We are a consumer brand that sells beginners' flying toys and has them made under contract. We want a ready-to-fly camera quadcopter drone for first-time pilots, sold with our existing transmitter and charger.

1. Volume: 50,000 a year. The maker is a toy moulder with hand assembly. Its moulds take at most two side slides, and it has no plastics welding.
2. Cost: aim for 25 US dollars at the factory gate, without transmitter and charger.
3. Packing: with propellers fitted and the blades turned to suit, it must lie in our tray, 280 mm square and 75 mm deep.
4. Flying mass: no more than 160 g.
5. Endurance: 0.33 h (about 20 minutes) of hover with a fifth of the charge left. Our charger takes one 3.7 V lithium pack, so plan for about 18 W in hover.
6. Lift: 0.6 N from each rotor on a full charge, in short bursts.
7. It must hold its height without the pilot's help, and answer our 2.4 GHz transmitter.
8. It records 720p video to a microSD card (15 x 11 x 1 mm), which the owner changes without opening the body.
9. The owner changes the battery without tools, and broken propellers or landing parts with nothing more than a small screwdriver.
10. Knocks: a hard landing puts 20 N upward under one corner. A thumb puts 10 N on the open battery closure.
11. A blocked rotor must not burn out its motor. The owner must be able to stop everything even if the software hangs.
12. It flies over grass and grit. No wires may show, and running parts other than the propellers must be covered.
13. Lights underneath, toward all four corners, must show the pilot where it is, and each corner needs a seat for a propeller guard that we may sell later.

## Design

**What 18 W has to lift**

I budget 134 g, but my estimate of the pieces adds up to 144 g, so I size the lift on that. Each rotor then carries 0.144 x 9.81 / 4 = 0.35 N in hover. The ideal power for 0.35 N is about 1.2 W with a 131 mm rotor and 2.3 W with one of half that diameter, so large, slow rotors win.

The tray sets the upper limit. With 131 mm rotors on a 151 mm square, the discs pass 20 mm apart, and the aircraft is 250 mm square with its blades parked across the arms. Rotors of 160 mm with the same gap would need about 299 mm.

**Gears instead of direct drive**

Brushless motors would last longer, but each needs a three-phase controller. At 25 dollars I choose coreless brushed cans, 8.5 x 20 mm, each switched by one transistor.

Hover takes about 4.1 mN m at 5,200 rpm. The motor gives 0.67 mN m per ampere, so direct drive would need over 6 A against its 3 A limit. Through 5 to 1 at 90 % it needs 4.1 / (0.67 x 5 x 0.9) + 0.15 = 1.5 A while switched on.

At the 3 A limit the rotor gets (3 - 0.15) x 0.67 x 4.5 = 8.6 mN m, and I work with 8.5. Full throttle needs about 7.1 mN m, or 2.5 A. That is above the motor's continuous 2 A, so it is for short bursts only.

One spur stage does this, with 12 and 60 teeth of module 0.3. The peak tooth force is 8.5 / 9 = 0.94 N, which puts less than 15 MPa at the roots of the nylon pinion's teeth. The wheel is acetal, which runs well on nylon.

**One carrier fixes each drive**

If the shells held motor and shaft separately, their seam would set the gear centres. Instead one nylon moulding holds the motor and both bearings, at 10.83 mm centres. The four drives are alike except for the hands of motor and propeller.

The 2 mm steel shaft runs in two 2 x 5 x 2.5 mm ball bearings, 17.9 mm apart between their middles. Lift passes from the propeller's cross screw into the shaft, through its head and the wheel's hub to the lower bearing, and so into the carrier. A press fit alone never carries it.

**Two shells with the arms moulded in**

Separate arms would make smaller moulds, but would put a joint where the landing load is worst: 20 N at the foot, 76 mm beyond the arm's root screw, is 1.5 N m. So each ABS shell includes all four half arms. They meet on a level plane at z = 37, and the basic wall is 1 mm.

Two large mouldings never shrink quite alike. A difference of 0.2 % over the 68 mm to the mid-arm screw is 0.14 mm, so the lower shell's holes there are slotted 0.2 mm either way. The mid-arm spigot aligns the halves sideways, and the screws clamp them lengthwise.

Arms, hoods and pods hide the wires. Combs in the lower arms hold the leads below the seam while the top goes on. A clear polycarbonate lens under each arm passes the light of two LEDs. A ring round each pod's top screw is the seat for a guard.

**A pack that fits a narrow tail**

The body tapers aft, so that its tail stays just outside the rotor discs. A single 34 mm wide cell cannot pass a tail that is 33 mm wide outside. Two 27 mm pouches in parallel can: the pack is 27 x 57 x 15 mm and holds 2,000 mAh.

I estimate 4.9 A from the pack in hover, so four fifths of it last 1.6 / 4.9 = 0.327 h. With all motors at their limit it gives about 12.4 A. The XT30 connector is rated at 15 A. At 3.7 V the pack suits the charger, but the buyer must say whether its plug fits.

The owner presses a latch tab, swings the door down and draws the pack out by its tab. The lead comes out with it, so the plug is parted in the open. The card goes into the belly through a tapered chute.

**Control and stopping**

The flight board sits between silicone rings on four shoulder screws, which keeps some vibration from the motion sensor. Foam covers the barometer that holds height. The receiver has a 31 mm wire aerial.

A shunt for each motor lets the controller limit current to 3 A and stop all four after 0.3 s at that limit. A fuse per motor covers a short. Holding the power button for about 2 s resets the controller by hardware, and resistors then pull the motor gates low.

The button alone would need a hand between turning rotors, so a watchdog chip on the flight board must make the same reset. It isn't in the circuit yet. The flight loop must pulse it on every pass, after reading the receiver. After 0.1 s without a pulse the chip resets the controller, which then no longer holds its own supply on. The motors stay off until the button is pressed again; in the air, that means a fall.

**Parts that take the knocks**

Legs moulded into the shell would save four pieces, but a broken one would scrap the shell. Separate polypropylene legs snap onto spigots under the gear covers. The covers keep grit from the teeth. Each propeller comes off with one screw.

**Moulding and assembly**

At 50,000 a year, injection moulding suits every rigid plastic piece. No mould has more than two slides. Screws join the main pieces, as there is no welding.

Each drive is built aside and laid into the lower shell with its leads. Camera, recorder, bay cover and flight board follow. The button is plugged in while the top lies beside the body, and then the shells are screwed together. Gear covers, legs, propellers, battery and door come last. To reach a gear, the owner removes four screws.

**Check against the brief**

1. Maker's limits: met, with two slides at most and no welding. Volume: not shown; the maker must confirm the time for 44 screws apiece by hand.
2. Cost: not costed. Brushed motors and four like drives serve it. It must be priced from quotes before release.
3. Tray: met, at 250 mm square with parked blades and about 67 mm high, against 280 and 75 mm.
4. Mass: not yet shown. The estimate is 144 g, or 146 g with the larger pack, against 160 g, so the first mouldings must be weighed. My own 134 g budget is overrun.
5. Endurance: missed by a shade, with 0.327 h at about 18 W by calculation against the 0.33 h asked for; to be tested. Before release the pack must hold 2,100 mAh: 0.8 x 2.1 / 4.9 = 0.34 h. Whether such cells fit the bay must be settled with their maker, and they may add 2 g.
6. Lift: 0.6 N calculated on a full cell, to be tested. At 3.7 V it falls to about 0.5 N, still 1.4 times the weight.
7. Height hold and radio: to be tested. The receiver needs the transmitter's protocol from the buyer.
8. Video and card: met, by a 720p recorder and the belly chute, which leaves the card 0.25 mm of play.
9. Owner's changes: met for the battery, without tools, and for a propeller, with a screwdriver. The legs should pull off by hand at about 40 N, which is to be tested.
10. Knocks: to be tested. In a hard landing the arm halves may slip about 0.25 mm before they bend as one. With 10 N at the open door's far edge, 29 mm from its pin, the heel sees over 100 N, because it bears less than 3 mm from that pin. The stresses at the lens windows and the door's heel must be worked out before the moulds are cut.
11. Stall and stop: the current limit and the button's stop are provided in the circuit, to be tested. The button's stop needs a hand between the rotors, so this need stays open until the watchdog is added. If the program hangs, the watchdog must stop all motors after 0.1 s and keep them off; this too is to be tested.
12. Covering: met. The gears lie behind screwed covers and the leads inside the shells. The joints are not sealed, so running over grit is to be tested.
13. Lights and guard seats: met, four of each.

The model still has the 2,000 mAh pack.

design.py (build123d, millimetres) builds the pieces and their assembly, and ends with product, the parts list, where each made piece names the folder of its shop programs. Its other words: bodies: what moves as one, the first standing still; joins: how the copies of a body hold; joints: a tree, each at 0 in the pose drawn; after: joints that move first; holds_by: the pair that keeps a setting, or hand, or load; stops: copies that meet at the end of a range; couples: gears, screws, belts and cables; followers: pushed along until they touch; cables: drawn only; order: each copy with the way it comes from, and how far; show: about six seconds of the product at work; limbs: a latch, tab or flap that bends as part of its piece; yearly: how many are made in a year; spec: the ratings, loads, sizes and flows of such a product; turn: leaves its place by turning; aside: pushed off its place meanwhile; drives: what moves each axis; tools: tool points with their payload; balances: it walks, flies, swims or balances. Part 1 of 2:

FILE: design.py
"""Geared camera quadcopter, 250 mm class. The nose points to -y."""

import math
from bisect import bisect
from functools import cache
from itertools import accumulate

from build123d import *


# Layout. An arm's own x runs outward from the middle; a pod's origin is its rotor axis.
ROTOR_SPACING = 151
REACH = ROTOR_SPACING / math.sqrt(2)
CORNERS = ("front left", "front right", "rear right", "rear left")
ARM_ANGLES = (-45, -135, 135, 45)
SPINS = (-1, 1, -1, 1)  # 1: anticlockwise from above
BLADE_ANGLES = (-28, -3, 42, 63)
SPLIT = 37  # where the shells meet
DECK = 44.5  # where the canopy sits
WALL = 1
DRAFT = 1
SHUT_OFF = 3  # the lean of an open edge, along which the mould's halves shut on each other
SIDES = (1, -1)

# Hull: y, half width, half width at the deck, underside, fullness of the belly
BELLY = 17
HULL = [(-42, 10.6, 9.9, 32, 2.6), (-35, 14.2, 12.6, 27, 3), (-30, 16.4, 13.9, 22.8, 3.6), (-20, 19, 15.9, 17.4, 5),
        (-10, 20.4, 17.1, BELLY, 5.2), (5, 21, 17.8, BELLY, 5.2), (18, 20.5, 17.8, BELLY, 5.4), (31, 18.8, 17, BELLY, 6),
        (44, 16.2, 15.5, BELLY, 7.5)]
SHOULDER_FULLNESS = 2.4
NOSE, NOSE_EDGE, TAIL = -41, 2, 42.5
NOSE_LEAN = {1: 2, -1: 15}
ROOT_BLEND = 3
TAIL_MOUTH = 15.3  # half the width between the lips inside the tail
WAIST_BAND, WAIST_TONGUE, TONGUE_END = 19.5, (18.9, 4), SPLIT - 1.2
# Canopy: y, half width, top, fullness
CANOPY = [(-47, 8.6, 45.6, 4), (-42, 10.4, 48.2, 3.6), (-31, 13.6, 52.4, 3), (-20, 15.8, 55.2, 2.8), (0, 17.5, 57, 2.8),
          (18, 17.7, 55.2, 3), (34, 16.7, 50.8, 3.2), (48, 15, 45.8, 3.6)]
VISOR, VISOR_SWEEP = -45.4, 11  # its ends are arcs, swept back so far at 20 from the middle
CANOPY_END, END_SWEEP = 46.5, 7.5
CANOPY_SCREWS = [(0, -29.3), (10, 30), (-10, 30)]
# Arm: distance from the middle, half width, underside, top
ARM = [(16, 8.8, 29.3, 43.4), (30, 7.4, 30, 43), (59, 5.2, 31.5, 42.1), (82, 4.1, 32.4, 41.4), (87, 4.2, 32.3, 41.5), (94, 6.8, 32.1, 42.4)]
ARM_FULLNESS = 2.4
ROOT_SCREW_AT, ROOT_WELL_D, ROOT_SEAT, WELL_MOUTH = 33, 3.5, SPLIT - 1.8, 21
ARM_SCREW_AT, ARM_WELL_D, ARM_SEAT, ARM_SPIGOT = 68, 2.85, SPLIT - 2.2, 1.2
FLOAT = 0.2  # holes far out in the lower shell are slotted so far either way along the arm, for the shells' unequal shrinkage
ROOT_COMB, NECK_COMB = (36, 3.7, 1.3, 34.1), (82, 0, 1.5, 35)  # distance from the middle; the notches' offset, width and floor
ROOT_SCREWS = [(ROOT_SCREW_AT * math.cos(math.radians(a)), ROOT_SCREW_AT * math.sin(math.radians(a))) for a in ARM_ANGLES]
NOSE_SCREWS = [(s * 9.8, -31.3) for s in SIDES]
SHELL_SCREWS = ROOT_SCREWS + NOSE_SCREWS

# Gearing
MODULE, WHEEL_TEETH, PINION_TEETH, BACKLASH = 0.3, 60, 12, 0.1
CENTRES = MODULE * (WHEEL_TEETH + PINION_TEETH) / 2 + 0.03
RATIO = WHEEL_TEETH / PINION_TEETH
WHEEL_Z, WHEEL_FACE, WHEEL_HUB, WHEEL_RIM, WHEEL_SPOKES = 29, 1.8, 4.6, 15.4, 6
PINION_Z, PINION_FACE = 28.6, 3
# Motor: a coreless 8520 can
MOTOR_D, MOTOR_LENGTH, MOTOR_CAP, MOTOR_SHAFT, MOTOR_Z = 8.5, 20, 2, 1, 32
MOTOR_TOP = MOTOR_Z + MOTOR_LENGTH
LEAD_EXIT, MOTOR_GRIP, MOTOR_KEY = 2.8, 4.6, 0.8
# Shaft and its MR52 bearings
SHAFT_D, SHAFT_TOP, SHAFT_HEAD, SHAFT_HEAD_HEIGHT = 2, 61, 3, 0.5
GEAR_SEAT, GEAR_SEAT_LENGTH = 2.05, 2.6  # over the knurl
SHAFT_CHAMFER, SHAFT_FLAT, SHAFT_FLAT_Z = 0.3, 0.3, 55.5
BEARING_D, BEARING_WIDTH, INNER_RING = 5, 2.5, 2.8
PRESS, ON_KNURL, END_PLAY = 0.1, 0.03, 0.2  # interference in a smooth seat and under a knurl; play at each end of the shaft

# Pod
POD_R, POD_TAIL_R, POD_BOTTOM, POD_TOP = 12.7, 7.2, 31.3, 43
POD_DRAFT = {1: 7, -1: 3}
POD_EDGE = {1: 2, -1: 0.6}
HOOD_R, HOOD_FACE, DUCT_WIDTH, DUCT_REACH = 5.4, -0.3, 4.4, 6.9
TOP_SCREW_AT, TOP_RING_D, TOP_RING_HEIGHT = 8.3, 4.6, 1.2
POD_SCREW_CIRCLE = 11.8
COVER_SCREWS, POD_SCREWS = ([(POD_SCREW_CIRCLE * math.cos(math.radians(a)), s * POD_SCREW_CIRCLE * math.sin(math.radians(a))) for s in SIDES] for a in (45, 142))
# Carrier
TOWER_D, TOWER_BOTTOM, TOWER_TOP, TOWER_BORE = 7.7, 32.3, 52.7, 4.1
SOCKET_D, SOCKET_TOP, SOCKET_LIP, SOCKET_SLIT = 10.6, 51, 0.6, 0.9
CARRIER_DRAFT = 0.7
PLATE, SPOKE_WIDTH, WEB = 1.2, 3.6, 1.2
PLATE_Z = SPLIT - PLATE
# Gear cover and leg
COVER_R, COVER_TAIL_R, COVER_BOTTOM, COVER_WALL, COVER_DRAFT = 11.9, 6.7, 26.8, 1.1, 18
LEG_TOP, LEG_FOOT = (-0.9, 9.3, 8, 2), (-0.3, 5.1, 4.6, 1.2)  # inboard face, outboard face, width, corner
LEG_WALL = 0.9
SPIGOT, SPIGOT_LENGTH, SPIGOT_TAPER = (0, 7.6, 5.6, 1.2), 4.5, 0.6
SPIGOT_MIDDLE = (SPIGOT[0] + SPIGOT[1]) / 2
SPIGOT_PLAY, SPIGOT_PINCH = 0.1, 0.03  # in the leg, at each narrow end and at each broad side
BARB, BARB_LENGTH, BARB_HEIGHT, BARB_Z, BARB_CORE = 0.3, 2.6, 1.5, COVER_BOTTOM - 1.4, 1
BARB_BACK = 25  # degrees from the leg's axis
BARB_CREST = BARB_Z - BARB / math.tan(math.radians(BARB_BACK))

# Propeller. Blade: radius, trailing and leading bound, height, pitch, camber, thickness
PROP_R, LEAD_EDGE, TIP_EDGES, TRAIL_CORNER, ROOT_END, TIP_CORNER = 65.5, 6.4, (5.9, -4.9), (12.5, -12), 5, 2.6
BLADE = [(0, -9, 9, 66.5, 0, 0.016, 1.6), (12, -13.5, 7.4, 65.5, 15.5, 0.013, 1.6), (40, -9.5, 7.2, 65.3, 13, 0.016, 1.35),
         (67, -5.7, 6.8, 64.6, 11, 0.02, 1.15)]
BLADE_EDGE = 0.55
HUB_D, HUB_BOTTOM, HUB_VENT, CROSS_SCREW_Z = 5.6, 53.3, 1.5, 57
CROSS_SCREW_SEAT, CROSS_SCREW_WELL, CROSS_HOLE = 2.3, 2.6, 1.3

# Lights in the arms
LENS_AT, LENS_LENGTH, LENS_WIDTH, LENS_SEAT, LENS_PINS, LENS_PIN_D = 53, 12, 3.2, 34.2, 15, 1.3
LIGHT_BOARD, LIGHT_BOARD_SHIFT, LIGHT_PADS = (22.5, 5, 0.8), -1.25, [(-10.8, 1.1), (-10.8, -1.1)]
LIGHT_BOARD_Z = LENS_SEAT + WALL

# Camera
LENS_FRONT, CAMERA_TILT = (0, -45.2, 36.9), 15
BEZEL_D, BEZEL_LENGTH, BEZEL_FRONT, BEZEL_BORE, LENS_BARREL = 9.2, 9, 1.3, 7.1, 7
EAR_SPAN, EAR_HEIGHT, EAR, EAR_DROP, EAR_RIB_X = 15.2, 4.4, 1.2, 2, 6.6
BLISTER, BLISTER_AT, BLISTER_RISE = (9, 5), (0, NOSE + 5.4), 0.45
RECORDER, RECORDER_Y, RECORDER_Z = (22, 1, 18.2), -23.5, 22.1
CARD, CARD_Z = (11, 1, 15), 18  # microSD
CHUTE_PLAY, CHUTE_FLARE = 0.25, 6
CARD_Y = RECORDER_Y + 1.2

# Battery bay and door
BATTERY, BATTERY_FRONT, BATTERY_Z = (27, 57, 15), -19, BELLY + 2.2  # two 752754 pouches, and 3 for their protection board
BATTERY_END = BATTERY_FRONT + BATTERY[1]
CUSHION, CUSHION_FITTED, CUSHION_AT = (6, 8, 4), 2.8, (10.4, BATTERY_Z + 7.3)  # they take up 1.2 either way in the pack's length
BAY_FRONT, BAY_COVER_END, TUCK = BATTERY_FRONT - CUSHION_FITTED, 35.5, 6
BAY_ROOF, GUIDES = 35, (-7, 9, 33)  # the first two guides back the arms' walls
DOOR_FACE, DOOR_END = TAIL + 0.15, 48
HINGE_Y, HINGE_Z, KNUCKLE_R, KNUCKLE_WIDTH, LUG_WIDTH = 39, BELLY - 2, 1.7, 8, 3.6
LUG_X = (KNUCKLE_WIDTH + LUG_WIDTH) / 2 + 0.2
DOOR_SWING, HEEL, HEEL_THICK, KEEL = 100, 2.7, 2.4, 14
LATCH_WIDTH, LATCH_ROOT, LATCH_CRANK, LATCH_LOW, LATCH_BACK, LATCH_BEND = 8, 31, 38.5, 41.3, 0.5, 6
CATCH_BAR, CATCH_Z, CATCH = 1.6, 42.6, 0.8  # the door's bar over the latch: its thickness, its underside, and how far the barb stands behind it
SCOOP_WIDTH, SCOOP_Z, SCOOP_FLARE = 12, 38.7, 20
FINGERS_AT, DOOR_RIB, DOOR_FILLET = (8, BATTERY_Z + 6), 1.1, WALL / 2

# Boards
POSTS = [(s * 15.7, y) for y in (-15, 21) for s in SIDES]
RING_D, RING_HEIGHT, RING_FREE = 4.4, 1, 1.25  # fitted and free: squeezed by a fifth
SHOULDER_D, SHOULDER_THREAD = 2.5, 5
FLIGHT_BOARD, FLIGHT_BOARD_Y, FLIGHT_NOTCH = (36.2, 49, 1), 5.5, (14, 14, 1.5)  # the notch takes the battery socket: width, depth, corner
FLIGHT_Z = BAY_ROOF + WALL + RING_HEIGHT
FLIGHT_TOP = FLIGHT_Z + FLIGHT_BOARD[2]
ARM_SOCKETS = [(8, -8.2), (-8, -8.2), (-8, 1), (8, 1)]
LIGHT_SOCKETS = [(8.5, -15.4), (-8.5, -15.4), (-8.5, 8.2), (8.5, 8.2)]
CAMERA_SOCKET, BUTTON_SOCKET = (-2.8, -16), (3.4, -16)
PIGTAIL_PADS = [(s * 11, 26) for s in SIDES]  # plus, minus
BAROMETER, AERIAL_FOOT = (0, 8), (-12.8, 17.5)
PAD, PAD_CORNER, PAD_WINDOW = (7, 7, 2), 0.8, 4
ARM_PITCH, SIGNAL_PITCH, POWER_PITCH = 2.5, 1.25, 5  # JST EH, Molex PicoBlade, XT30
ARM_PLUG_TOP, SIGNAL_PLUG_TOP, POWER_AXIS, PLUG_GRIP = 8, 5.7, 2.6, 0.03
POWER_WIDTH, POWER_SOCKET_BODY, POWER_PLUG_BODY, POWER_CUP = 10.2, 9, 7, 2  # XT30U, 20 long when mated
POWER_MOUTH = (0, BATTERY_END - POWER_CUP - POWER_PLUG_BODY, BAY_ROOF + WALL)
BUTTON_D, BUTTON_TOP, BUTTON_SEAT, BUTTON_TRAVEL, BUTTON_FLOAT = 9.7, 56.9, 55.2, 0.25, 0.3
BUTTON_RING, BUTTON_GROOVE = 6.4, 0.8
BUTTON_FLANGE = BUTTON_SEAT - BUTTON_FLOAT - 1
BUTTON_BOARD, BUTTON_BOARD_TOP, BUTTON_SCREWS, BUTTON_PADS = (11, 21, 0.8), 52.1, [(0, 8), (0, -8)], [(3.6, 5.3), (-3.6, 5.3)]
SWITCH, SWITCH_HEIGHT = (5.1, 5.1, 0.9), 1.5

# Tapping screws: thread, pilot, clearance, boss
LARGE, LARGE_PILOT, LARGE_CLEAR, LARGE_BOSS = 1.7, 1.35, 2, 3.6
SMALL, SMALL_PILOT, SMALL_CLEAR, SMALL_BOSS = 1.4, 1.1, 1.6, 3
TINY, TINY_PILOT = 1.2, 0.95

# Board outlines: size, centre, corner, holes, their diameter, and a notch in the rear edge
FLIGHT_OUTLINE = (FLIGHT_BOARD, (0, FLIGHT_BOARD_Y), 4, POSTS, SHOULDER_D + 0.5, FLIGHT_NOTCH)
BUTTON_OUTLINE = (BUTTON_BOARD, (0, 0), 2, BUTTON_SCREWS, SMALL_CLEAR)
LIGHT_OUTLINE = (LIGHT_BOARD, (LIGHT_BOARD_SHIFT, 0), 1, [(s * LENS_PINS / 2, 0) for s in SIDES], LENS_PIN_D + 0.2)

ON_FLOOR = (Align.CENTER, Align.CENTER, Align.MIN)
ALONG_Y = Plane((0, 0, 0), x_dir=(0, 1, 0), z_dir=(0, 0, 1))
LYING_ALONG_Y = Rot(-90, 0, 0)  # turns z to y, and y to -z
DOOR_TOP = Plane((0, DOOR_FACE, DECK - 0.2), z_dir=(0, math.tan(math.radians(SHUT_OFF)), 1))
ARMS = [Rot(0, 0, a) for a in ARM_ANGLES]
PODS = [arm * Pos(REACH, 0, 0) for arm in ARMS]
CAMERA = Location(LENS_FRONT, (90 + CAMERA_TILT, 0, 0))


def tan(degrees):
    return math.tan(math.radians(degrees))


def post(at, root, tip, d, draft=DRAFT):
    """A round boss or core pin from its root to its tip, d across at the tip."""
    way = math.copysign(1, tip - root)
    plane = Plane((*at, root), z_dir=(0, 0, way))
    if not draft:
        return Solid.make_cylinder(d / 2, abs(tip - root), plane)
    return Solid.make_cone(d / 2 + abs(tip - root) * tan(draft), d / 2, abs(tip - root), plane)


def drafted(outline, root, tip, draft=DRAFT):
    """An outline raised from its root to its tip, narrowing on the way."""
    solid = Solid.extrude_taper(outline.face(), (0, 0, abs(tip - root) + 0.05), draft).split(Plane.XY.offset(abs(tip - root)), Keep.BOTTOM)
    return Pos(0, 0, root) * (solid if tip > root else solid.mirror(Plane.XY))


def disc(d):
    return Face(Wire.make_circle(d / 2))


def rib(at, size, root, tip, draft=DRAFT):
    """A rib of that size at its tip."""
    grow = 2 * abs(tip - root) * tan(draft)
    return Pos(*at) * drafted(Face.make_rect(size[0] + grow, size[1] + grow), root, tip, draft)


def oblong(at, root, tip, d, draft=DRAFT):
    """A post, d across at its tip, that is drawn out by FLOAT either way along the arm."""
    width = d + 2 * abs(tip - root) * tan(draft)
    with BuildSketch() as plan:
        SlotCenterToCenter(2 * FLOAT, width)
    return Pos(*at) * drafted(plan.sketch, root, tip, draft)


def copies(places, *solids):
    return [place * solid for place in places for solid in solids]


def drop(head, tail):
    """The pod's plan: a circle round the rotor shaft, drawn out to one round the motor."""
    sine = (head - tail) / CENTRES
    out = Vector(-sine, math.sqrt(1 - sine ** 2))
    a, b = out * head, out * tail - Vector(CENTRES, 0)
    with BuildSketch() as plan:
        with BuildLine():
            ThreePointArc((a.X, -a.Y), (head, 0), a)
            Line(a, b)
            ThreePointArc(b, (-CENTRES - tail, 0), (b.X, -b.Y))
            Line((b.X, -b.Y), (a.X, -a.Y))
        make_face()
    return plan.sketch


def arch(x, half, base, crown, fullness):
    """A section across x: flat at base, rounded toward crown, with draft where it leaves the base."""
    high = crown - base
    lean = abs(high) * tan(2 * DRAFT)
    turns = [k * math.pi / 400 for k in range(401)]
    rise = [abs(math.sin(t)) ** (2 / fullness) if 0 < k < 400 else 0 for k, t in enumerate(turns)]
    fine = [Vector(x, (half - lean * r) * math.copysign(abs(math.cos(t)) ** (2 / fullness), math.cos(t)), base + high * r) for t, r in zip(turns, rise)]
    run = [0, *accumulate((b - a).length for a, b in zip(fine, fine[1:]))]
    spots = [(bisect(run, s := run[-1] * k / 12) - 1, s) for k in range(1, 12)]
    points = [fine[0], *(fine[i] + (fine[i + 1] - fine[i]) * ((s - run[i]) / (run[i + 1] - run[i])) for i, s in spots), fine[-1]]
    ways = [Vector(0, -lean, way * high).normalized() * (run[-1] / 12) for way in SIDES]
    return Wire([Edge.make_spline(points, ways, parameters=list(range(13)), scale=False), Edge.make_line((x, -half, base), (x, half, base))])


def between(rows, x):
    """The row at x, on curves that pass through the given rows and never overshoot them."""
    steps = [b[0] - a[0] for a, b in zip(rows, rows[1:])]
    rates = [[(v - u) / h for u, v in zip(a, b)] for a, b, h in zip(rows, rows[1:], steps)]
    slopes = [rates[0], *([2 * p * q / (p + q) if p * q > 0 else 0 for p, q in zip(a, b)] for a, b in zip(rates, rates[1:])), rates[-1]]
    k = max(min(bisect([r[0] for r in rows], x), len(steps)) - 1, 0)
    t, h = (x - rows[k][0]) / steps[k], steps[k]
    return [(1 + 2 * t) * (1 - t) ** 2 * a + t * (1 - t) ** 2 * h * p + t * t * (3 - 2 * t) * b + t * t * (t - 1) * h * q
            for a, b, p, q in zip(rows[k], rows[k + 1], slopes[k], slopes[k + 1])]


def even(rows, count):
    return [between(rows, rows[0][0] + k * (rows[-1][0] - rows[0][0]) / (count - 1)) for k in range(count)]


def body(rows, base, inset, at=Plane.XY, count=11):
    """A smooth half body through rows of x, half width, crown and fullness, less inset all round. It reaches a little past its base."""
    side, rows, sections = math.copysign(1, rows[0][2] - base), even(rows, count), []
    for k, (x, half, crown, fullness) in enumerate(rows):
        a, b = rows[max(k - 1, 0)], rows[min(k + 1, count - 1)]
        across, up = (inset * math.hypot(1, (b[i] - a[i]) / (b[0] - a[0])) for i in (1, 2))
        sections.append(at * arch(x, half - across, base - side * (0.3 + inset * 1.2), crown - side * up, fullness))
    return Solid.make_loft(sections)


def shoulder(half, at_deck):
    """The crown that makes a section as wide at the deck as the canopy."""
    return SPLIT + (DECK - SPLIT) / (1 - ((at_deck + 0.3) / half) ** SHOULDER_FULLNESS) ** (1 / SHOULDER_FULLNESS)


def end_plane(y, outward, lean):
    """An end face through the split line at y; it looks outward along y, and up by lean degrees."""
    return Plane((0, y, SPLIT), x_dir=(1, 0, 0), z_dir=(0, outward, tan(lean)))


@cache
def hull(side, inset):
    """The fuselage above (1) or below (-1) the split. Its tail is open."""
    rows = [(y, half, shoulder(half, top), SHOULDER_FULLNESS) if side > 0 else (y, half, belly, full) for y, half, top, belly, full in HULL]
    with BuildPart() as part:
        add(body(rows, SPLIT, inset, ALONG_Y, 13))
        split(bisect_by=end_plane(NOSE + inset, -1, side * NOSE_LEAN[side]), keep=Keep.BOTTOM)
        fillet(part.edges().filter_by(lambda e: (e @ 0.5).Y < NOSE + 4 and abs((e @ 0.5).Z - SPLIT) > 3), NOSE_EDGE - inset)
        if inset < WALL:
            split(bisect_by=end_plane(TAIL, 1, side * DRAFT), keep=Keep.BOTTOM)
    return part.part


def hood_face(inset=0):
    return Plane((HOOD_FACE - CENTRES + inset, 0, POD_TOP), z_dir=(1, 0, tan(3)))


@cache
def hood(inset):
    """The half cap over the motor, with the duct for its leads."""
    top, root = MOTOR_TOP + 0.2 + WALL - inset, POD_TOP - 3 - inset
    with BuildPart() as part:
        add(post((-CENTRES, 0), root, top, 2 * (HOOD_R - inset), 0.6))
        if not inset:
            fillet(part.edges().sort_by(Axis.Z)[-1], 0.9)
        with BuildPart():
            duct = add(rib((-CENTRES - (DUCT_REACH - inset) / 2, 0), (DUCT_REACH - inset, DUCT_WIDTH - 2 * inset), root, top - 0.1, 0.6))
            fillet(duct.edges().group_by(Axis.Z)[-1].sort_by(Axis.X)[0], 3.4 - inset)
        split(bisect_by=hood_face(0.6 if inset == WALL else 0), keep=Keep.BOTTOM)
    return part.part


@cache
def limb(side, inset):
    """One arm with its pod, above or below the split. The lower pod is open underneath."""
    base = SPLIT - side * (0.2 + inset)
    end = POD_TOP - inset if side > 0 else POD_BOTTOM - (inset == WALL)
    with BuildPart() as pod:
        add(drafted(drop(POD_R - inset, POD_TAIL_R - inset), base, end, POD_DRAFT[side]))
        if POD_EDGE[side] > inset + 0.3:
            fillet(pod.edges().group_by(Axis.Z)[-(side > 0)], POD_EDGE[side] - inset)
    with BuildPart() as part:
        add(body([(r, half, top if side > 0 else under, ARM_FULLNESS) for r, half, under, top in ARM], SPLIT, inset, count=20))
        add(Pos(REACH, 0, 0) * pod.part)
        if side > 0:
            add(Pos(REACH, 0, 0) * hood(inset))
    return part.part


@cache
def airframe(side, inset):
    """Hull, arms and pods as one body: the skin (inset 0), or what lies that far inside it."""
    with BuildPart() as part:
        add(hull(side, inset))
        add(copies(ARMS, limb(side, inset)))
        if not inset:
            split(bisect_by=Plane.XY.offset(SPLIT), keep=Keep.TOP if side > 0 else Keep.BOTTOM)
            skin = hull(side, 0).faces().sort_by(SortBy.AREA)[-1]
            roots = [e for e in part.edges() if abs((e @ 0.5).Z - SPLIT) > 1 and NOSE + 6 < (e @ 0.5).Y < TAIL - 6
                     and math.hypot((e @ 0.5).X, (e @ 0.5).Y) < 40 and skin.distance_to(e @ 0.5) < 0.01]
            fillet(roots, ROOT_BLEND)
        if side > 0:
            with Locations((0, 0, DECK - inset)):
                Box(60, 120, 30, align=ON_FLOOR, mode=Mode.SUBTRACT)
    return part.part


def camera_window(side):
    """The notch for the bezel in a shell's nose."""
    with BuildPart() as part:
        with BuildSketch(Plane(CAMERA).offset(-2.5)):
            Circle(BEZEL_D / 2 + 0.3)
            if side > 0:
                Rectangle(BEZEL_D + 0.6, 3.5, align=(Align.CENTER, Align.MAX))
        extrude(amount=-5.6)
    return part.part


def ear_notch(side):
    """The wedge in the nose ribs that takes the bezel's ears from above or below."""
    low, high, front, back = -EAR_DROP - EAR_HEIGHT / 2, -EAR_DROP + EAR_HEIGHT / 2, EAR - BEZEL_LENGTH + 0.03, -BEZEL_LENGTH - 0.03
    corners = [(high, front), (low, front), (low, back)] if side < 0 else [(high, front), (high, back), (low, back)]
    points = [((CAMERA * Pos(0, v, w)).position.Y, (CAMERA * Pos(0, v, w)).position.Z) for v, w in corners]
    with BuildPart() as part:
        with BuildSketch(Plane.YZ):
            Polygon(*points, (points[2][0] + 0.15, SPLIT - 4 * side), (points[0][0] - 0.15, SPLIT - 4 * side), align=None)
        extrude(amount=EAR_SPAN / 2 + 0.4, both=True)
    return part.part


def nose_ribs(side):
    ribs = [rib((s * EAR_RIB_X, NOSE + 3.2), (WALL, 6.4), SPLIT + 10 * side, SPLIT - 3 * side, 0.6) for s in SIDES]
    return [r - ear_notch(side) for r in ribs]


def deck_openings():
    """The ways for the leads into the canopy, and the slits that free the door's latch."""
    with BuildSketch() as plan:
        with Locations((0, 3.5)):
            RectangleRounded(28.6, 45, 2.5)
        with Locations((0, RECORDER_Y + 2)):
            RectangleRounded(13, 9, 1.5)
        with Locations(*((s * (LATCH_WIDTH + 1.2) / 2, LATCH_ROOT + 7) for s in SIDES)):
            SlotOverall(14, 1.2, rotation=90)
        with Locations((0, LATCH_CRANK)):
            Rectangle(LATCH_WIDTH + 1, 7, align=(Align.CENTER, Align.MIN))
    return plan.sketch


def latch_profile():
    """The end of the deck's tongue as (y, z), its underside and its top. It cranks down through the door, hooks behind it
    with a square barb, and ends in a sloping tab, which a thumb presses down and the closing door rides over."""
    barb, top, neck = DOOR_FACE + CATCH_BAR + 0.1, CATCH_Z + CATCH, CATCH_Z - 0.2
    under = [(LATCH_CRANK, DECK - WALL), (LATCH_CRANK + 2.6, LATCH_LOW), (barb + 1.4, LATCH_LOW), (DOOR_END + 0.2, LATCH_LOW - 1.2)]
    over = [(LATCH_CRANK, DECK), (LATCH_CRANK + 0.7, DECK), (LATCH_CRANK + 3.2, neck), (barb, neck), (barb, top), (barb + 0.5, top), (DOOR_END + 0.2, LATCH_LOW - 0.2)]
    return under, over


def latch_end():
    under, over = latch_profile()
    with BuildPart() as part:
        with BuildSketch(Plane.YZ):
            Polygon(*under, *over[::-1], align=None)
        extrude(amount=LATCH_WIDTH / 2, both=True)
    return part.part


def motor_ribs(angle, radius):
    """Where two ribs stand round the motor, either side of the arm's axis."""
    return [(radius * math.cos(math.radians(angle)) - CENTRES, s * radius * math.sin(math.radians(angle))) for s in SIDES]


def carrier_opening():
    """Where the tower, the web and the outboard half of the socket come up through the pod."""
    with BuildSketch() as plan:
        with Locations((-CENTRES, 0)):
            Circle(SOCKET_D / 2 + 0.12)
        with Locations((HOOD_FACE - CENTRES + 0.2, 0)):
            Rectangle(10, 20, align=(Align.MAX, Align.CENTER), mode=Mode.SUBTRACT)
        Circle(TOWER_D / 2 + 0.1)
        Rectangle(CENTRES / 1.5, WEB + 0.7, align=(Align.MAX, Align.CENTER))
    return plan.sketch


@cache
def make_upper_shell():
    spigot_end, lens_pins = SPLIT - 0.8, [(LENS_AT + s * LENS_PINS / 2, 0) for s in SIDES]
    with BuildPart() as room:
        add(airframe(1, WALL))
        add(nose_ribs(1), mode=Mode.SUBTRACT)
        add(rib((0, NOSE + 1.1), (2 * EAR_RIB_X, 2), DECK + 1, SPLIT - 3, 0.6), mode=Mode.SUBTRACT)  # stiffens the arch over the bezel
        add(copies(PODS, *(post(at, POD_TOP + 1, SPLIT - 2, SMALL_BOSS) for at in POD_SCREWS)), mode=Mode.SUBTRACT)
    with BuildPart() as part:
        add(airframe(1, 0))
        add(room.part, mode=Mode.SUBTRACT)
        # Screw bosses, which pilot in the lower shell, and posts that keep the light boards on their pins
        ceiling = lambda r: between(ARM, r)[3] - 0.55
        add([post(at, ceiling(ROOT_SCREW_AT) if at in ROOT_SCREWS else DECK - WALL / 2, spigot_end, LARGE_BOSS) for at in SHELL_SCREWS])
        add([post(at, spigot_end - 1, SPLIT + 4.4, LARGE_PILOT - 0.05, 0.55) for at in SHELL_SCREWS], mode=Mode.SUBTRACT)
        add(copies(ARMS, post((ARM_SCREW_AT, 0), ceiling(ARM_SCREW_AT), SPLIT - ARM_SPIGOT, SMALL_BOSS)))
        add(copies(ARMS, post((ARM_SCREW_AT, 0), SPLIT - 2, SPLIT + 3.6, SMALL_PILOT - 0.04, 0.55)), mode=Mode.SUBTRACT)
        add(copies(ARMS, *(post(at, ceiling(at[0]), LIGHT_BOARD_Z + LIGHT_BOARD[2] + 0.2, SMALL_BOSS - 0.1) for at in lens_pins)))
        add(copies(ARMS, *(post(at, LIGHT_BOARD_Z, SPLIT + 3.2, LENS_PIN_D + 0.2, 0) for at in lens_pins)), mode=Mode.SUBTRACT)
        # Two tongues line the side walls up at the waist
        add([rib((s * WAIST_TONGUE[0], WAIST_TONGUE[1]), (0.9, 6), SPLIT + 3.2, TONGUE_END, 0.6) for s in SIDES])
        add([rib((s * (WAIST_TONGUE[0] + 0.6), WAIST_TONGUE[1]), (1.6, 5.8), SPLIT + 3.1, SPLIT) for s in SIDES])
        # In each hood a key enters the end cap's notch over the leads, and two ribs press the can against the carrier's
        add(copies(PODS, rib((-CENTRES - LEAD_EXIT - 0.8, 0), (1.2, 2), MOTOR_TOP + 0.6, MOTOR_TOP - MOTOR_KEY, 6),
                   *(post(at, MOTOR_TOP + 0.4, MOTOR_TOP - 6, 0.7, 1.5) for at in motor_ribs(130, MOTOR_D / 2 + 0.43))))
        # The socket for a propeller guard, round the top screw
        add(copies(PODS, post((TOP_SCREW_AT, 0), POD_TOP - 0.8, POD_TOP + TOP_RING_HEIGHT, TOP_RING_D, 3)))
        add(copies(PODS, post((TOP_SCREW_AT, 0), POD_TOP + 2, POD_TOP, 2.9), post((TOP_SCREW_AT, 0), POD_TOP + 1, POD_TOP - 2, SMALL_CLEAR, 0),
                   *(post(at, SPLIT - 1, SPLIT + 3.9, SMALL_PILOT - 0.04, 0.55) for at in POD_SCREWS)), mode=Mode.SUBTRACT)
        with BuildSketch(*(Plane(pod).offset(POD_TOP - 2.5) for pod in PODS)):
            add(carrier_opening())
        extrude(amount=3, mode=Mode.SUBTRACT)
        with BuildSketch(Plane.XY.offset(DECK - WALL - 0.2)):
            add(deck_openings())
            with Locations(*CANOPY_SCREWS):
                Circle(LARGE_CLEAR / 2)
        extrude(amount=2, mode=Mode.SUBTRACT)
        add([latch_end(), rib((0, (LATCH_ROOT + LATCH_CRANK) / 2 - 1.2), (LATCH_WIDTH - 0.4, LATCH_CRANK - LATCH_ROOT + 3), DECK - 0.3, DECK + LATCH_BACK, 10)])
        add(rib((0, LATCH_ROOT - 3.8), (28, WALL), DECK - 0.3, DECK + 2.5))  # stiffens the bridge that carries the latch and two canopy screws
        # Two ribs keep the recorder board down in its slots against the push on its card
        add([rib((s * (RECORDER[0] / 2 - 2), RECORDER_Y), (WALL, 4), DECK - WALL / 2, RECORDER_Z + RECORDER[2] + 0.1) for s in SIDES])
        # A bar on the deck carries the arch over the bezel, and a blister clears the camera head
        add(rib((0, NOSE + 1.9), (15, 1.8), DECK - 0.3, DECK + 1.6, 10))
        add(rib(BLISTER_AT, [size + 2 * WALL for size in BLISTER], DECK - 0.3, DECK + BLISTER_RISE, 10))
        add(rib(BLISTER_AT, BLISTER, DECK - WALL - 0.2, DECK - WALL + BLISTER_RISE, 10), mode=Mode.SUBTRACT)
        add(camera_window(1), mode=Mode.SUBTRACT)
    return part.part


def hinge_lug(x):
    """One of the two lugs under the tail, with the keel that leads its load into the belly."""
    root, low = HINGE_Z + 2.6, HINGE_Z - KNUCKLE_R
    with BuildPart() as keel:
        add(rib((x, HINGE_Y - KEEL / 2), (1.2, KEEL), root - 0.3, low))
        split(bisect_by=Plane((0, HINGE_Y - KNUCKLE_R, HINGE_Z - 0.4), z_dir=(0, 2.3, KEEL - KNUCKLE_R)))
    with BuildPart() as part:
        add(rib((x, HINGE_Y), (LUG_WIDTH - 0.1, 2 * KNUCKLE_R), root, low))
        fillet(part.edges().group_by(Axis.Z)[0].filter_by(Axis.X), KNUCKLE_R - 0.2)
        add(keel.part)
    return part.part


def wall_boss(at, top):
    """A screw boss in the lower pod's wall. It leans outward, which drafts it inside and outside."""
    lean = Vector(*at).normalized() * (top - POD_BOTTOM) * tan(1.5 * DRAFT)
    return Solid.extrude(Pos(*at, POD_BOTTOM) * Pos(-lean) * disc(SMALL_BOSS - 0.1), lean + Vector(0, 0, top - POD_BOTTOM))


def card_chute(wall):
    """The way for the microSD card, which narrows from the belly to its socket's mouth; with a wall, the duct round it."""
    return rib((0, CARD_Y), [size + CHUTE_PLAY + 2 * wall for size in CARD[:2]], BELLY - 2, RECORDER_Z + (0 if wall else 0.1), CHUTE_FLARE)


def belly_openings():
    """Round-ended lens windows, vents under the battery and the card's chute."""
    window = drafted(Pos(LENS_AT, 0) * lens_plan(0.25), SPLIT, 28, 0.6)
    vents = [rib((0, y), (10, 1.4), BELLY - 2, BATTERY_Z) for y in range(-8, 29, 6)]
    return [*copies(ARMS, window), *vents, card_chute(0)]


def lens_plan(play):
    with BuildSketch() as plan:
        SlotOverall(LENS_LENGTH + 2 * play, LENS_WIDTH + 2 * play)
    return plan.sketch


def comb(r, offset, width, floor):
    """A rib across the lower arm. Its wedge notches grip the leads below the seam while the top is put on."""
    return rib((r, 0), (0.9, 16), 28, SPLIT - 0.1, 0.6) - [rib((r, y), (2, width), SPLIT, floor, 4) for y in sorted({-offset, offset})]


def tail_lips():
    """A low lip inside each side of the tail leans the mouth's edge."""
    return [rib((s * (TAIL_MOUTH + 2), TAIL + 0.7), (4, 2.4), BELLY - 2, SPLIT + 2, SHUT_OFF) for s in SIDES]


@cache
def make_lower_shell():
    floor = BELLY - 2
    with BuildPart() as room:
        add(airframe(-1, WALL))
        add(nose_ribs(-1), mode=Mode.SUBTRACT)
        add(rib((0, NOSE + 1.1), (30, 3), SPLIT - 14, SPLIT + 3, 0.6), mode=Mode.SUBTRACT)  # stiffens the chin under the bezel
        add(rib((0, NOSE + 4.4), (2 * EAR_RIB_X, 1.4), WELL_MOUTH, SPLIT - 3.3, 0.6), mode=Mode.SUBTRACT)  # ties the nose ribs
        add([rib((x + math.copysign(1.7, x), y - 3), (10, WALL), WELL_MOUTH, SPLIT + 2, 0.6) for x, y in NOSE_SCREWS], mode=Mode.SUBTRACT)
        # Battery bay: rails with a ramp at the mouth, side guides and board posts
        ramp = Plane((0, BATTERY_END, BATTERY_Z), z_dir=(0, tan(20), 1))
        add([rib((s * 8, BATTERY_FRONT + 30), (0.8, 64), floor, BATTERY_Z).split(ramp, Keep.BOTTOM) for s in SIDES]
            + [rib((s * (BATTERY[0] / 2 + 4.5), y), (8, 0.9), floor, BAY_ROOF, 0.6) for s in SIDES for y in GUIDES], mode=Mode.SUBTRACT)
        # A thicker belly over the door's hinge
        add(rib((0, HINGE_Y - 1.9), (BATTERY[0] + 2, 8), BELLY + 0.6, BATTERY_Z - 0.4, 50), mode=Mode.SUBTRACT)
        add(tail_lips(), mode=Mode.SUBTRACT)
        # A thicker waist against twist, and thicker again at the arms' roots
        add([rib((s * (WAIST_BAND + 2), 1.5), (4, 19.4), floor, SPLIT + 2, 0.6) for s in SIDES], mode=Mode.SUBTRACT)
        add([rib((s * (WAIST_BAND + 1.1), y), (4, 3), floor, SPLIT + 2, 0.6) for s in SIDES for y in GUIDES[:2]], mode=Mode.SUBTRACT)
        add([post(at, floor, BAY_ROOF, LARGE_BOSS - 0.2, 0.6) for at in POSTS], mode=Mode.SUBTRACT)
        add([rib((x + math.copysign(3, x), y), (5, 0.8), floor, BAY_ROOF - 4.5, 0.6) for x, y in POSTS], mode=Mode.SUBTRACT)
        # Slotted ribs for the recorder board, whose backs rise as the bay's front stops, and the card's duct
        for s in SIDES:
            guide = rib((s * (RECORDER[0] / 2 + 3.5), RECORDER_Y), (10, RECORDER[1] + 2.1), floor, RECORDER_Z + 5, 0.6)
            stop = rib((s * 13.8, BAY_FRONT - 0.55), (13, WALL), floor, CUSHION_AT[1] + CUSHION[1] / 2 + 0.5, 0.6)
            add(guide + stop - rib((0, RECORDER_Y), (RECORDER[0] + 0.4, RECORDER[1] + 0.25), SPLIT, RECORDER_Z, 0.6), mode=Mode.SUBTRACT)
        add(card_chute(WALL), mode=Mode.SUBTRACT)
        # Screw wells and the ledges for the carriers
        add([post(at, WELL_MOUTH, SPLIT + 3, ROOT_WELL_D + 1.8) for at in SHELL_SCREWS], mode=Mode.SUBTRACT)
        # In each arm: a second well, a coaming that seats the lens and makes up for its window, a keel from well to well, and combs
        add(copies(ARMS, oblong((ARM_SCREW_AT, 0), 29, SPLIT + 3, ARM_WELL_D + 1.5), rib((ARM_SCREW_AT, 0), (3, 14), 29, ARM_SEAT + 0.4),
                   rib((LENS_AT, 0), (LENS_PINS + 0.9, 14), 29, LENS_SEAT),
                   rib(((ROOT_SCREW_AT + ARM_SCREW_AT) / 2, 0), (ARM_SCREW_AT - ROOT_SCREW_AT, 0.9), 29, LENS_SEAT - 0.3),
                   comb(*ROOT_COMB), comb(*NECK_COMB)), mode=Mode.SUBTRACT)
        add(copies(PODS, rib((POD_R - 1, 0), (3, 1.2), POD_BOTTOM - 2, PLATE_Z)), mode=Mode.SUBTRACT)
    with BuildPart() as part:
        add(airframe(-1, 0))
        add(room.part, mode=Mode.SUBTRACT)
        add(copies(PODS, *(wall_boss(at, SPLIT) for at in COVER_SCREWS), *(wall_boss(at, PLATE_Z) for at in POD_SCREWS)))
        add(copies(PODS, *(post(at, SPLIT + 1, POD_BOTTOM - 1, SMALL_PILOT - 0.07, 0.55) for at in COVER_SCREWS),
                   *(oblong(at, SPLIT + 1, POD_BOTTOM - 1, SMALL_CLEAR - 0.05, 0.55) for at in POD_SCREWS)), mode=Mode.SUBTRACT)
        add([post(at, WELL_MOUTH, ROOT_SEAT, ROOT_WELL_D) for at in SHELL_SCREWS], mode=Mode.SUBTRACT)
        add([post(at, ROOT_SEAT - 1, SPLIT, LARGE_CLEAR, 0) for at in SHELL_SCREWS], mode=Mode.SUBTRACT)
        add([post(at, SPLIT + 1, SPLIT - 0.8, LARGE_BOSS + 0.2, 6) for at in SHELL_SCREWS], mode=Mode.SUBTRACT)
        mid_arm = (ARM_SCREW_AT, 0)  # a screw here clamps the arm's two halves together, and a spigot in its slot lines them up sideways
        add(copies(ARMS, oblong(mid_arm, 29, ARM_SEAT, ARM_WELL_D), oblong(mid_arm, SPLIT, ARM_SEAT - 0.5, SMALL_CLEAR),
                   oblong(mid_arm, SPLIT + 1, SPLIT - ARM_SPIGOT, SMALL_BOSS + 0.1, 2)), mode=Mode.SUBTRACT)
        add([post(at, BAY_ROOF + 1, BAY_ROOF - 5.2, LARGE_PILOT - 0.05, 0.55) for at in POSTS], mode=Mode.SUBTRACT)
        add(belly_openings(), mode=Mode.SUBTRACT)
        add(camera_window(-1), mode=Mode.SUBTRACT)
        # The door's hinge, whose screw is run in only until its head touches, and the pad that stops its heel
        add([hinge_lug(s * LUG_X) for s in SIDES])
        past = math.radians(DOOR_SWING - 90)
        add(rib((0, HINGE_Y - HEEL + 0.2), (KNUCKLE_WIDTH, 1.6), HINGE_Z + 2.4, HINGE_Z + HEEL * math.sin(past) + HEEL_THICK / 2 * math.cos(past)))
        for s, d in zip(SIDES, (SMALL_CLEAR, SMALL_PILOT)):
            with Locations((s * LUG_X, HINGE_Y, HINGE_Z)):
                Cylinder(d / 2, 2 * LUG_WIDTH, rotation=(0, 90, 0), mode=Mode.SUBTRACT)
    return part.part


@cache
def canopy_body(inset):
    with BuildPart() as part:
        add(body(CANOPY, DECK, inset, ALONG_Y, 13))
        with BuildSketch() as plan:
            with BuildLine():
                front = ThreePointArc((-20, VISOR + VISOR_SWEEP + inset), (0, VISOR + inset), (20, VISOR + VISOR_SWEEP + inset))
                rear = ThreePointArc((20, CANOPY_END - END_SWEEP - inset), (0, CANOPY_END - inset), (-20, CANOPY_END - END_SWEEP - inset))
                Line(front @ 1, rear @ 0)
                Line(rear @ 1, front @ 0)
            make_face()
        add(drafted(plan.sketch, DECK - inset / 2, BUTTON_TOP + 2, 3), mode=Mode.INTERSECT)
        if not inset:
            fillet(part.edges().filter_by(lambda e: abs((e @ 0.5).Y) > TAIL and (e @ 0.5).Z > DECK + 1), 0.9)
    return part.part


@cache
def make_canopy():
    with BuildPart() as room:
        add(canopy_body(WALL))
        add([post(at, BUTTON_TOP, DECK - 2, LARGE_BOSS) for at in CANOPY_SCREWS], mode=Mode.SUBTRACT)
        add(rib((0, NOSE - 0.4), (30, WALL), BUTTON_TOP, DECK - 1), mode=Mode.SUBTRACT)  # shuts the visor off
        add([post((0, 0), BUTTON_TOP, BUTTON_SEAT, BUTTON_D + 2.6, 3)], mode=Mode.SUBTRACT)
        add([post(at, BUTTON_TOP, BUTTON_BOARD_TOP, SMALL_BOSS) for at in BUTTON_SCREWS], mode=Mode.SUBTRACT)
        add([rib((0, s * (BUTTON_D / 2 + 1.8)), (1.2, 1.4), BUTTON_TOP, BUTTON_SEAT + 0.1) for s in SIDES], mode=Mode.SUBTRACT)
    with BuildPart() as part:
        add(canopy_body(0))
        add(room.part, mode=Mode.SUBTRACT)
        add([post(at, DECK - 1, between(CANOPY, at[1])[2] - 1.5 - abs(at[0]) / 10, LARGE_PILOT - 0.08, 0.55) for at in CANOPY_SCREWS]
            + [post(at, BUTTON_BOARD_TOP - 1, BUTTON_BOARD_TOP + 3.8, SMALL_PILOT, 0) for at in BUTTON_SCREWS], mode=Mode.SUBTRACT)
        add(post((0, 0), BUTTON_TOP + 1, BUTTON_SEAT - 1, BUTTON_D + 0.4), mode=Mode.SUBTRACT)
    return part.part


def make_button_cap():
    radius, flange, seat, stem = BUTTON_D / 2, BUTTON_FLANGE, BUTTON_SEAT - BUTTON_FLOAT, BUTTON_BOARD_TOP + SWITCH_HEIGHT
    with BuildPart() as part:
        with BuildSketch(Plane.XZ):
            with BuildLine():
                Polyline((0, BUTTON_TOP - 0.25), (0, stem), (0.95, stem), (1, BUTTON_TOP - 1.4), (radius - 1.05, BUTTON_TOP - 1.3), (radius - 1, flange),
                         (radius + 1, flange), (radius + 1, seat), (radius, seat), (radius - 0.05, BUTTON_TOP - 0.35),
                         (radius - 0.4, BUTTON_TOP), (radius - 1, BUTTON_TOP))
                TangentArc((0, BUTTON_TOP - 0.25), (radius - 1, BUTTON_TOP), tangent=(1, 0))
            make_face()
        revolve(axis=Axis.Z)
        # An open ring and a bar are sunk in its face
        with BuildSketch(Plane.XY.offset(BUTTON_TOP - 0.4)):
            Circle(BUTTON_RING / 2)
            Circle(BUTTON_RING / 2 - BUTTON_GROOVE, mode=Mode.SUBTRACT)
            Rectangle(3 * BUTTON_GROOVE, BUTTON_RING, align=(Align.CENTER, Align.MAX), mode=Mode.SUBTRACT)
            with Locations((0, -BUTTON_RING / 4)):
                SlotOverall(BUTTON_RING / 2 + 0.4, BUTTON_GROOVE, rotation=90)
        extrude(amount=1, mode=Mode.SUBTRACT)
        # A fork round one of the canopy's bosses keeps it from turning
        with BuildSketch(Plane.XY.offset(flange)):
            with Locations(*((s * (SMALL_BOSS / 2 + 0.9), BUTTON_SCREWS[1][1] - 0.4) for s in SIDES)):
                Rectangle(1.3, 3.8, align=(Align.CENTER, Align.MIN))
        extrude(amount=seat - flange)
    return part.part


@cache
def tail_cap(inset):
    """The hull's last section, closed by a shallow dome."""
    _, half, top, belly, fullness = between(HULL, TAIL)
    start, depth, sections = TAIL - 0.6, DOOR_END - TAIL + 0.6 - inset, []
    for turn in range(0, 81, 8):
        y, f = start + depth * math.sin(math.radians(turn)), math.cos(math.radians(turn))
        halves = [arch(y, (half - inset) * f, SPLIT, SPLIT + (crown - SPLIT) * f, n)
                  for crown, n in ((shoulder(half, top) - inset, SHOULDER_FULLNESS), (belly + inset, fullness))]
        sections.append(ALONG_Y * Wire([h.edges().filter_by(GeomType.BSPLINE)[0] for h in halves]))
    return Solid.make_loft(sections)


def scoop(wall, floor):
    """The thumb's hollow round the latch's tab, grown by a wall, with its floor at that y."""
    grow = wall / math.cos(math.radians(SCOOP_FLARE)) - (DOOR_FACE + CATCH_BAR - floor) * tan(SCOOP_FLARE)
    with BuildPart() as part:
        add(LYING_ALONG_Y * rib((0, -(SCOOP_Z + 4)), (SCOOP_WIDTH + 2 * grow, 8 + 2 * grow), DOOR_END + 1, floor, SCOOP_FLARE))
        corners = part.edges().filter_by(lambda e: (e @ 0.5).Y < DOOR_END and (not wall or (e @ 0.5).Y > floor + 1))
        fillet(corners, DOOR_FILLET + wall)
    return part.part


def door_fingers():
    """Two crosses of ribs bear on the pack's protection board, low down, where a knock has little leverage on the latch."""
    with BuildPart() as cross:
        add([rib((0, 0), size, DOOR_END, BATTERY_END, 0.6) for size in ((DOOR_RIB, 7), (5, DOOR_RIB))])
        fillet(cross.edges().filter_by(lambda e: e.length > 8).sort_by_distance((0, 0, TAIL))[:4], DOOR_FILLET + 0.1)
    return [LYING_ALONG_Y * Pos(s * FINGERS_AT[0], -FINGERS_AT[1]) * cross.part for s in SIDES]


def door_ribs():
    """A spine between the battery's leads and two gussets under them lead the hinge arm's load into the dome."""
    upright = lambda x, top: LYING_ALONG_Y * rib((x, -(HINGE_Z + top) / 2), (DOOR_RIB, top - HINGE_Z), DOOR_END, TAIL - 1, 0.6)
    slope = Plane((0, DOOR_FACE, BATTERY_Z + 3.5), z_dir=(0, 2, -1))
    return [upright(0, SCOOP_Z + 1), *(upright(s * (KNUCKLE_WIDTH / 2 - 0.7), SPLIT).split(slope) for s in SIDES)]


def door_room():
    """The dome's hollow. Ribs, fingers and the thumb's hollow stand in it, each with a fillet at its root."""
    dome, inside = tail_cap(WALL).faces().filter_by(GeomType.BSPLINE), [scoop(WALL, TAIL - 1), *door_ribs(), *door_fingers()]
    touches = lambda edge, shapes: min(shape.distance_to(edge @ 0.5) for shape in shapes) < 0.01
    with BuildPart() as room:
        add(tail_cap(WALL))
        add(inside, mode=Mode.SUBTRACT)
        fillet(room.edges().filter_by(lambda e: (e @ 0.5).Y > DOOR_FACE and touches(e, dome) and touches(e, inside)), DOOR_FILLET)
    return room.part


@cache
def make_battery_door():
    with BuildPart() as hinge:  # arm, knuckle and heel, whose front leans so that it lands flat on its pad
        with BuildSketch(Plane.YZ) as side:
            with Locations((HINGE_Y, HINGE_Z)):
                Circle(KNUCKLE_R)
                half = HEEL_THICK / 2
                Polygon((-half, -HEEL), (half, -HEEL), (half, 0), (-half - HEEL * tan(DOOR_SWING - 90), 0), align=None)
            Polygon((HINGE_Y, HINGE_Z - KNUCKLE_R), (DOOR_FACE + 0.8, HINGE_Z - 0.9), (DOOR_FACE + 2.6, HINGE_Z + 1.8), (DOOR_FACE + 2.3, HINGE_Z + 4.9),
                    (DOOR_FACE, HINGE_Z + 2.9), (DOOR_FACE, HINGE_Z + KNUCKLE_R + 0.1), (HINGE_Y, HINGE_Z + KNUCKLE_R - 0.02), align=None)
            fillet(side.vertices().sort_by_distance((HINGE_Y + half, HINGE_Z - KNUCKLE_R, 0))[0], DOOR_FILLET)
            with Locations((HINGE_Y, HINGE_Z)):
                Circle(SMALL_CLEAR / 2, mode=Mode.SUBTRACT)
        extrude(amount=KNUCKLE_WIDTH / 2, both=True)
    with BuildPart() as part:
        add(tail_cap(0))
        split(bisect_by=Plane.XZ.offset(-DOOR_FACE), keep=Keep.BOTTOM)
        add(door_room(), mode=Mode.SUBTRACT)
        add([hinge.part, *(finger.split(Plane.XZ.offset(-DOOR_FACE)) for finger in door_fingers())])
        split(bisect_by=DOOR_TOP, keep=Keep.BOTTOM)
        add(scoop(0, DOOR_FACE + CATCH_BAR), mode=Mode.SUBTRACT)
        # The window for the latch
        with Locations((0, DOOR_FACE - 0.5, CATCH_Z)):
            Box(LATCH_WIDTH + 0.8, CATCH_BAR + 1, CATCH_Z - SCOOP_Z - 0.3, align=(Align.CENTER, Align.MIN, Align.MAX), mode=Mode.SUBTRACT)
    return part.part

def make_bay_cover():
    side, front, mouth = POWER_WIDTH / 2 + 0.15, POWER_MOUTH[1] - POWER_SOCKET_BODY, POWER_MOUTH[1] + 2
    with BuildPart() as part:
        with BuildSketch():
            with Locations((0, BAY_COVER_END)):
                RectangleRounded(BATTERY[0] + 3, 54, 2, align=(Align.CENTER, Align.MAX))
            with Locations(*POSTS):
                Circle(RING_D / 2 + 0.1)
                Circle(LARGE / 2 + 0.1, mode=Mode.SUBTRACT)
            with Locations((0, 1)):  # openings over the cell; the solid strips round them lie under the sockets' pins
                with GridLocations(1, 10, 1, 3):
                    RectangleRounded(11, 8, 1.5, mode=Mode.SUBTRACT)
        extrude(amount=WALL)
        # The cradle for the mated battery plug and socket: two flared cheeks and a stop
        with BuildSketch(Plane.XY.offset(WALL)):
            Polygon((side, front + 1), (side + 1.1, front + 1), (side + 1.1, mouth - 0.3), (side + 3.2, mouth + 2.7), (side + 2.3, mouth + 3.3), (side, mouth), align=None)
            mirror(about=Plane.YZ)
            with Locations((0, front - 0.1)):
                Rectangle(2, 1.2, align=(Align.CENTER, Align.MAX))
        extrude(amount=2.6)
    return part.part


def make_battery_pad():  # drawn free
    with BuildPart() as part:
        with BuildSketch():
            RectangleRounded(CUSHION[0], CUSHION[1], PAD_CORNER)
        extrude(amount=CUSHION[2])
    return part.part


def make_damping_ring():  # drawn free
    with BuildPart() as part:
        Cylinder(RING_D / 2, RING_FREE)
        Hole(SHOULDER_D / 2)
        fillet(part.edges().filter_by(GeomType.CIRCLE), 0.45)
    return part.part


def make_barometer_pad():  # keeps light and rotor wash off the sensor
    with BuildPart() as part:
        with BuildSketch():
            RectangleRounded(PAD[0], PAD[1], PAD_CORNER)
        extrude(amount=PAD[2])
    return part.part


def make_barometer_collar():
    with BuildPart() as part:
        add(make_barometer_pad())
        Hole(PAD_WINDOW / 2)
    return part.part


@cache
def make_carrier():
    motor, middle = (-CENTRES, 0), (TOWER_BOTTOM + TOWER_TOP) / 2
    with BuildPart() as part:
        # The outboard half of the socket rises beside the hood
        add(drafted(Pos(*motor) * disc(SOCKET_D), PLATE_Z, SOCKET_TOP, CARRIER_DRAFT))
        add(rib((SOCKET_SLIT - CENTRES - 5, 0), (9.4, 14), SOCKET_TOP + 1, SPLIT), mode=Mode.SUBTRACT)
        add(drafted(Pos(*motor) * disc(SOCKET_D), PLATE_Z, MOTOR_Z - SOCKET_LIP, CARRIER_DRAFT))
        add([drafted(disc(TOWER_D), PLATE_Z, TOWER_TOP, CARRIER_DRAFT), drafted(disc(TOWER_D), PLATE_Z, TOWER_BOTTOM, CARRIER_DRAFT),
             rib((-CENTRES / 2 + 0.6, 0), (4, WEB), PLATE_Z, SOCKET_TOP, CARRIER_DRAFT)])
        # Three spokes, the post for the top screw and its rib
        with BuildSketch(mode=Mode.PRIVATE) as spokes:
            for at in (*POD_SCREWS, (POD_R, 0)):
                Rectangle(POD_R + 1, SPOKE_WIDTH, rotation=math.degrees(math.atan2(at[1], at[0])), align=(Align.MIN, Align.CENTER))
            Polygon((0, 0), *POD_SCREWS, align=None)
            add(drop(POD_R - WALL - 0.25, POD_TAIL_R - WALL - 0.25), mode=Mode.INTERSECT)
            with Locations(*POD_SCREWS):
                Circle(SMALL_CLEAR / 2, mode=Mode.SUBTRACT)
        add(drafted(spokes.sketch, PLATE_Z, SPLIT))
        add([post((TOP_SCREW_AT, 0), PLATE_Z, POD_TOP - WALL, SMALL_BOSS), rib((TOP_SCREW_AT - 2.9, 0), (4, 0.9), PLATE_Z, POD_TOP - 2.5)])
        add(post((TOP_SCREW_AT, 0), POD_TOP, SPLIT + 0.2, SMALL_PILOT - 0.05, 0.55), mode=Mode.SUBTRACT)
        # Motor seat: a grip on the 8.5 can, on a lip that lets the pinion through, and two ribs that back it up to its top
        grip = MOTOR_Z + MOTOR_GRIP
        add([post(motor, MOTOR_Z, grip, MOTOR_D - PRESS, 0), post(motor, SOCKET_TOP + 1, grip, MOTOR_D + 0.02, CARRIER_DRAFT),
             post(motor, MOTOR_Z - 2, MOTOR_Z + 1, 5.4, 0)], mode=Mode.SUBTRACT)
        for at in motor_ribs(40, MOTOR_D / 2 + 0.28):
            add([post(at, grip, MOTOR_TOP - 3, 0.6, 0), post(at, MOTOR_TOP - 3, SOCKET_TOP - 0.4, 0.1, math.degrees(math.atan2(0.25, SOCKET_TOP + 2.6 - MOTOR_TOP)))])
        # Seats for the MR52 bearings with lead-ins, and the bore between them
        for end, way in ((TOWER_TOP, -1), (TOWER_BOTTOM, 1)):
            add([post((0, 0), end, end + way * BEARING_WIDTH, BEARING_D - PRESS, 0), post((0, 0), end, end + way * 0.3, BEARING_D - PRESS, 35),
                 post((0, 0), end, middle, TOWER_BORE, CARRIER_DRAFT)], mode=Mode.SUBTRACT)
    return part.part


def gear_outline(teeth):
    """Involute teeth of 20 degrees, one of them on +x."""
    pitch = MODULE * teeth / 2
    base, tip, root = pitch * math.cos(math.radians(20)), pitch + MODULE, pitch - 1.25 * MODULE
    involute = lambda r: math.sqrt((r / base) ** 2 - 1) - math.acos(base / r) if r > base else 0
    half = lambda r: (math.pi * MODULE - BACKLASH) / (4 * pitch) + involute(pitch) - involute(r)
    edges, start = [], max(base, root)
    for k in range(teeth):
        at = lambda r, s, k=k: Vector(r, 0).rotate(Axis.Z, 360 * k / teeth + s * math.degrees(half(r)))
        for s in SIDES:
            edges.append(Edge.make_three_point_arc(at(start, s), at((2 * start + tip) / 3, s), at(tip, s)))
            if base > root:
                edges.append(Edge.make_line(at(root, s), at(base, s)))
        edges += [Edge.make_line(at(tip, -1), at(tip, 1)), Edge.make_line(at(root, 1), at(root, -1, k + 1))]
    return Face(Wire(edges))


@cache
def make_spur_gear():
    shoulder_z = TOWER_BOTTOM - END_PLAY - WHEEL_Z
    with BuildPart() as part:
        with BuildSketch():
            add(gear_outline(WHEEL_TEETH))
            Circle(WHEEL_RIM / 2, mode=Mode.SUBTRACT)
        extrude(amount=WHEEL_FACE)
        with BuildSketch():
            with PolarLocations(WHEEL_RIM / 4 + 0.5, WHEEL_SPOKES):
                Rectangle(WHEEL_RIM / 2 - 0.6, 1.2)
        extrude(amount=1.3)
        Cylinder(WHEEL_HUB / 2, shoulder_z - 0.4, align=ON_FLOOR)
        Cylinder(INNER_RING / 2, shoulder_z, align=ON_FLOOR)
        Hole((GEAR_SEAT - ON_KNURL) / 2)
        chamfer(part.edges().filter_by(GeomType.CIRCLE).group_by(Axis.Z)[0].sort_by(SortBy.RADIUS).filter_by(lambda e: e.is_closed)[0], 0.25)
    return part.part


@cache
def make_pinion():
    with BuildPart() as part:
        with BuildSketch():
            add(gear_outline(PINION_TEETH))
            Circle((MOTOR_SHAFT - ON_KNURL) / 2, mode=Mode.SUBTRACT)
        extrude(amount=PINION_FACE)
        chamfer(part.edges().filter_by(lambda e: e.is_closed).sort_by(Axis.Z)[-1], 0.2)
    return part.part


def make_rotor_shaft():  # knurled under the gear, with a flat that clocks the propeller to the cross hole
    with BuildPart() as part:
        Cylinder(SHAFT_D / 2, SHAFT_TOP - WHEEL_Z, align=ON_FLOOR)
        chamfer(part.edges().sort_by(Axis.Z)[-1], SHAFT_CHAMFER)
        Cylinder(GEAR_SEAT / 2, GEAR_SEAT_LENGTH, align=ON_FLOOR)
        with Locations((0, SHAFT_FLAT - SHAFT_D / 2, SHAFT_FLAT_Z - WHEEL_Z)):
            Box(SHAFT_D, 1, SHAFT_TOP, align=(Align.CENTER, Align.MAX, Align.MIN), mode=Mode.SUBTRACT)
        with Locations((0, 0, -SHAFT_HEAD_HEIGHT)):
            Cylinder(SHAFT_HEAD / 2, SHAFT_HEAD_HEIGHT, align=ON_FLOOR)
        chamfer(part.edges().sort_by(Axis.Z)[0], 0.2)
        with Locations((0, 0, CROSS_SCREW_Z - WHEEL_Z)):
            Cylinder(CROSS_HOLE / 2, 2 * SHAFT_D, rotation=(90, 0, 0), mode=Mode.SUBTRACT)
    return part.part


def blade_rows():
    """Both blades from tip to tip, for a rotor that turns anticlockwise."""
    other = [(-r, -lead, -trail, z, -pitch, camber, thick) for r, trail, lead, z, pitch, camber, thick in BLADE[:0:-1]]
    return even(other + BLADE, 23)


def camber_line(row, y, lift=0):
    r, _, _, z, pitch, camber, _ = row
    return Vector(r, y, z + y * tan(pitch) - camber * y ** 2 + lift)


def blade_section(row):
    trail, lead, thick = row[1], row[2], row[6]
    stations = [(trail + (lead - trail) * u, BLADE_EDGE + (thick - BLADE_EDGE) * 4 * u * (1 - u)) for u in (0, 0.25, 0.5, 0.75, 1)]
    back, face = ([camber_line(row, y, s * t / 2) for y, t in stations] for s in SIDES)
    return Wire([Edge.make_spline(back, parameters=list(range(5))), Edge.make_line(back[-1], face[-1]),
                 Edge.make_spline(face[::-1], parameters=list(range(5))), Edge.make_line(face[0], back[0])])


def hub_bore():
    """A lead-in, a flat, and a cone that stops on the shaft's chamfer: pushed home, the hub's cross hole meets the shaft's."""
    play, nose, top = 0.03, TOWER_TOP + END_PLAY, BLADE[0][3] + 2
    radius, cone = SHAFT_D / 2 + play, SHAFT_TOP - SHAFT_CHAMFER - play
    with BuildPart() as part:
        with BuildSketch(Plane.XZ):
            Polygon((0, nose), (radius + 0.1, nose), (radius, nose + 0.3), (radius, cone), (HUB_VENT / 2, cone + radius - HUB_VENT / 2), (HUB_VENT / 2, top), (0, top), align=None)
        revolve(axis=Axis.Z)
        with BuildSketch(Plane.YZ):
            flat = SHAFT_FLAT - radius
            Polygon((-radius - 0.1, SHAFT_FLAT_Z + 0.1), (flat, SHAFT_FLAT_Z + 0.5), (flat, SHAFT_TOP - 0.1), (-radius - 0.1, SHAFT_TOP - 0.1), align=None)
        extrude(amount=radius, both=True, mode=Mode.SUBTRACT)
    return part.part
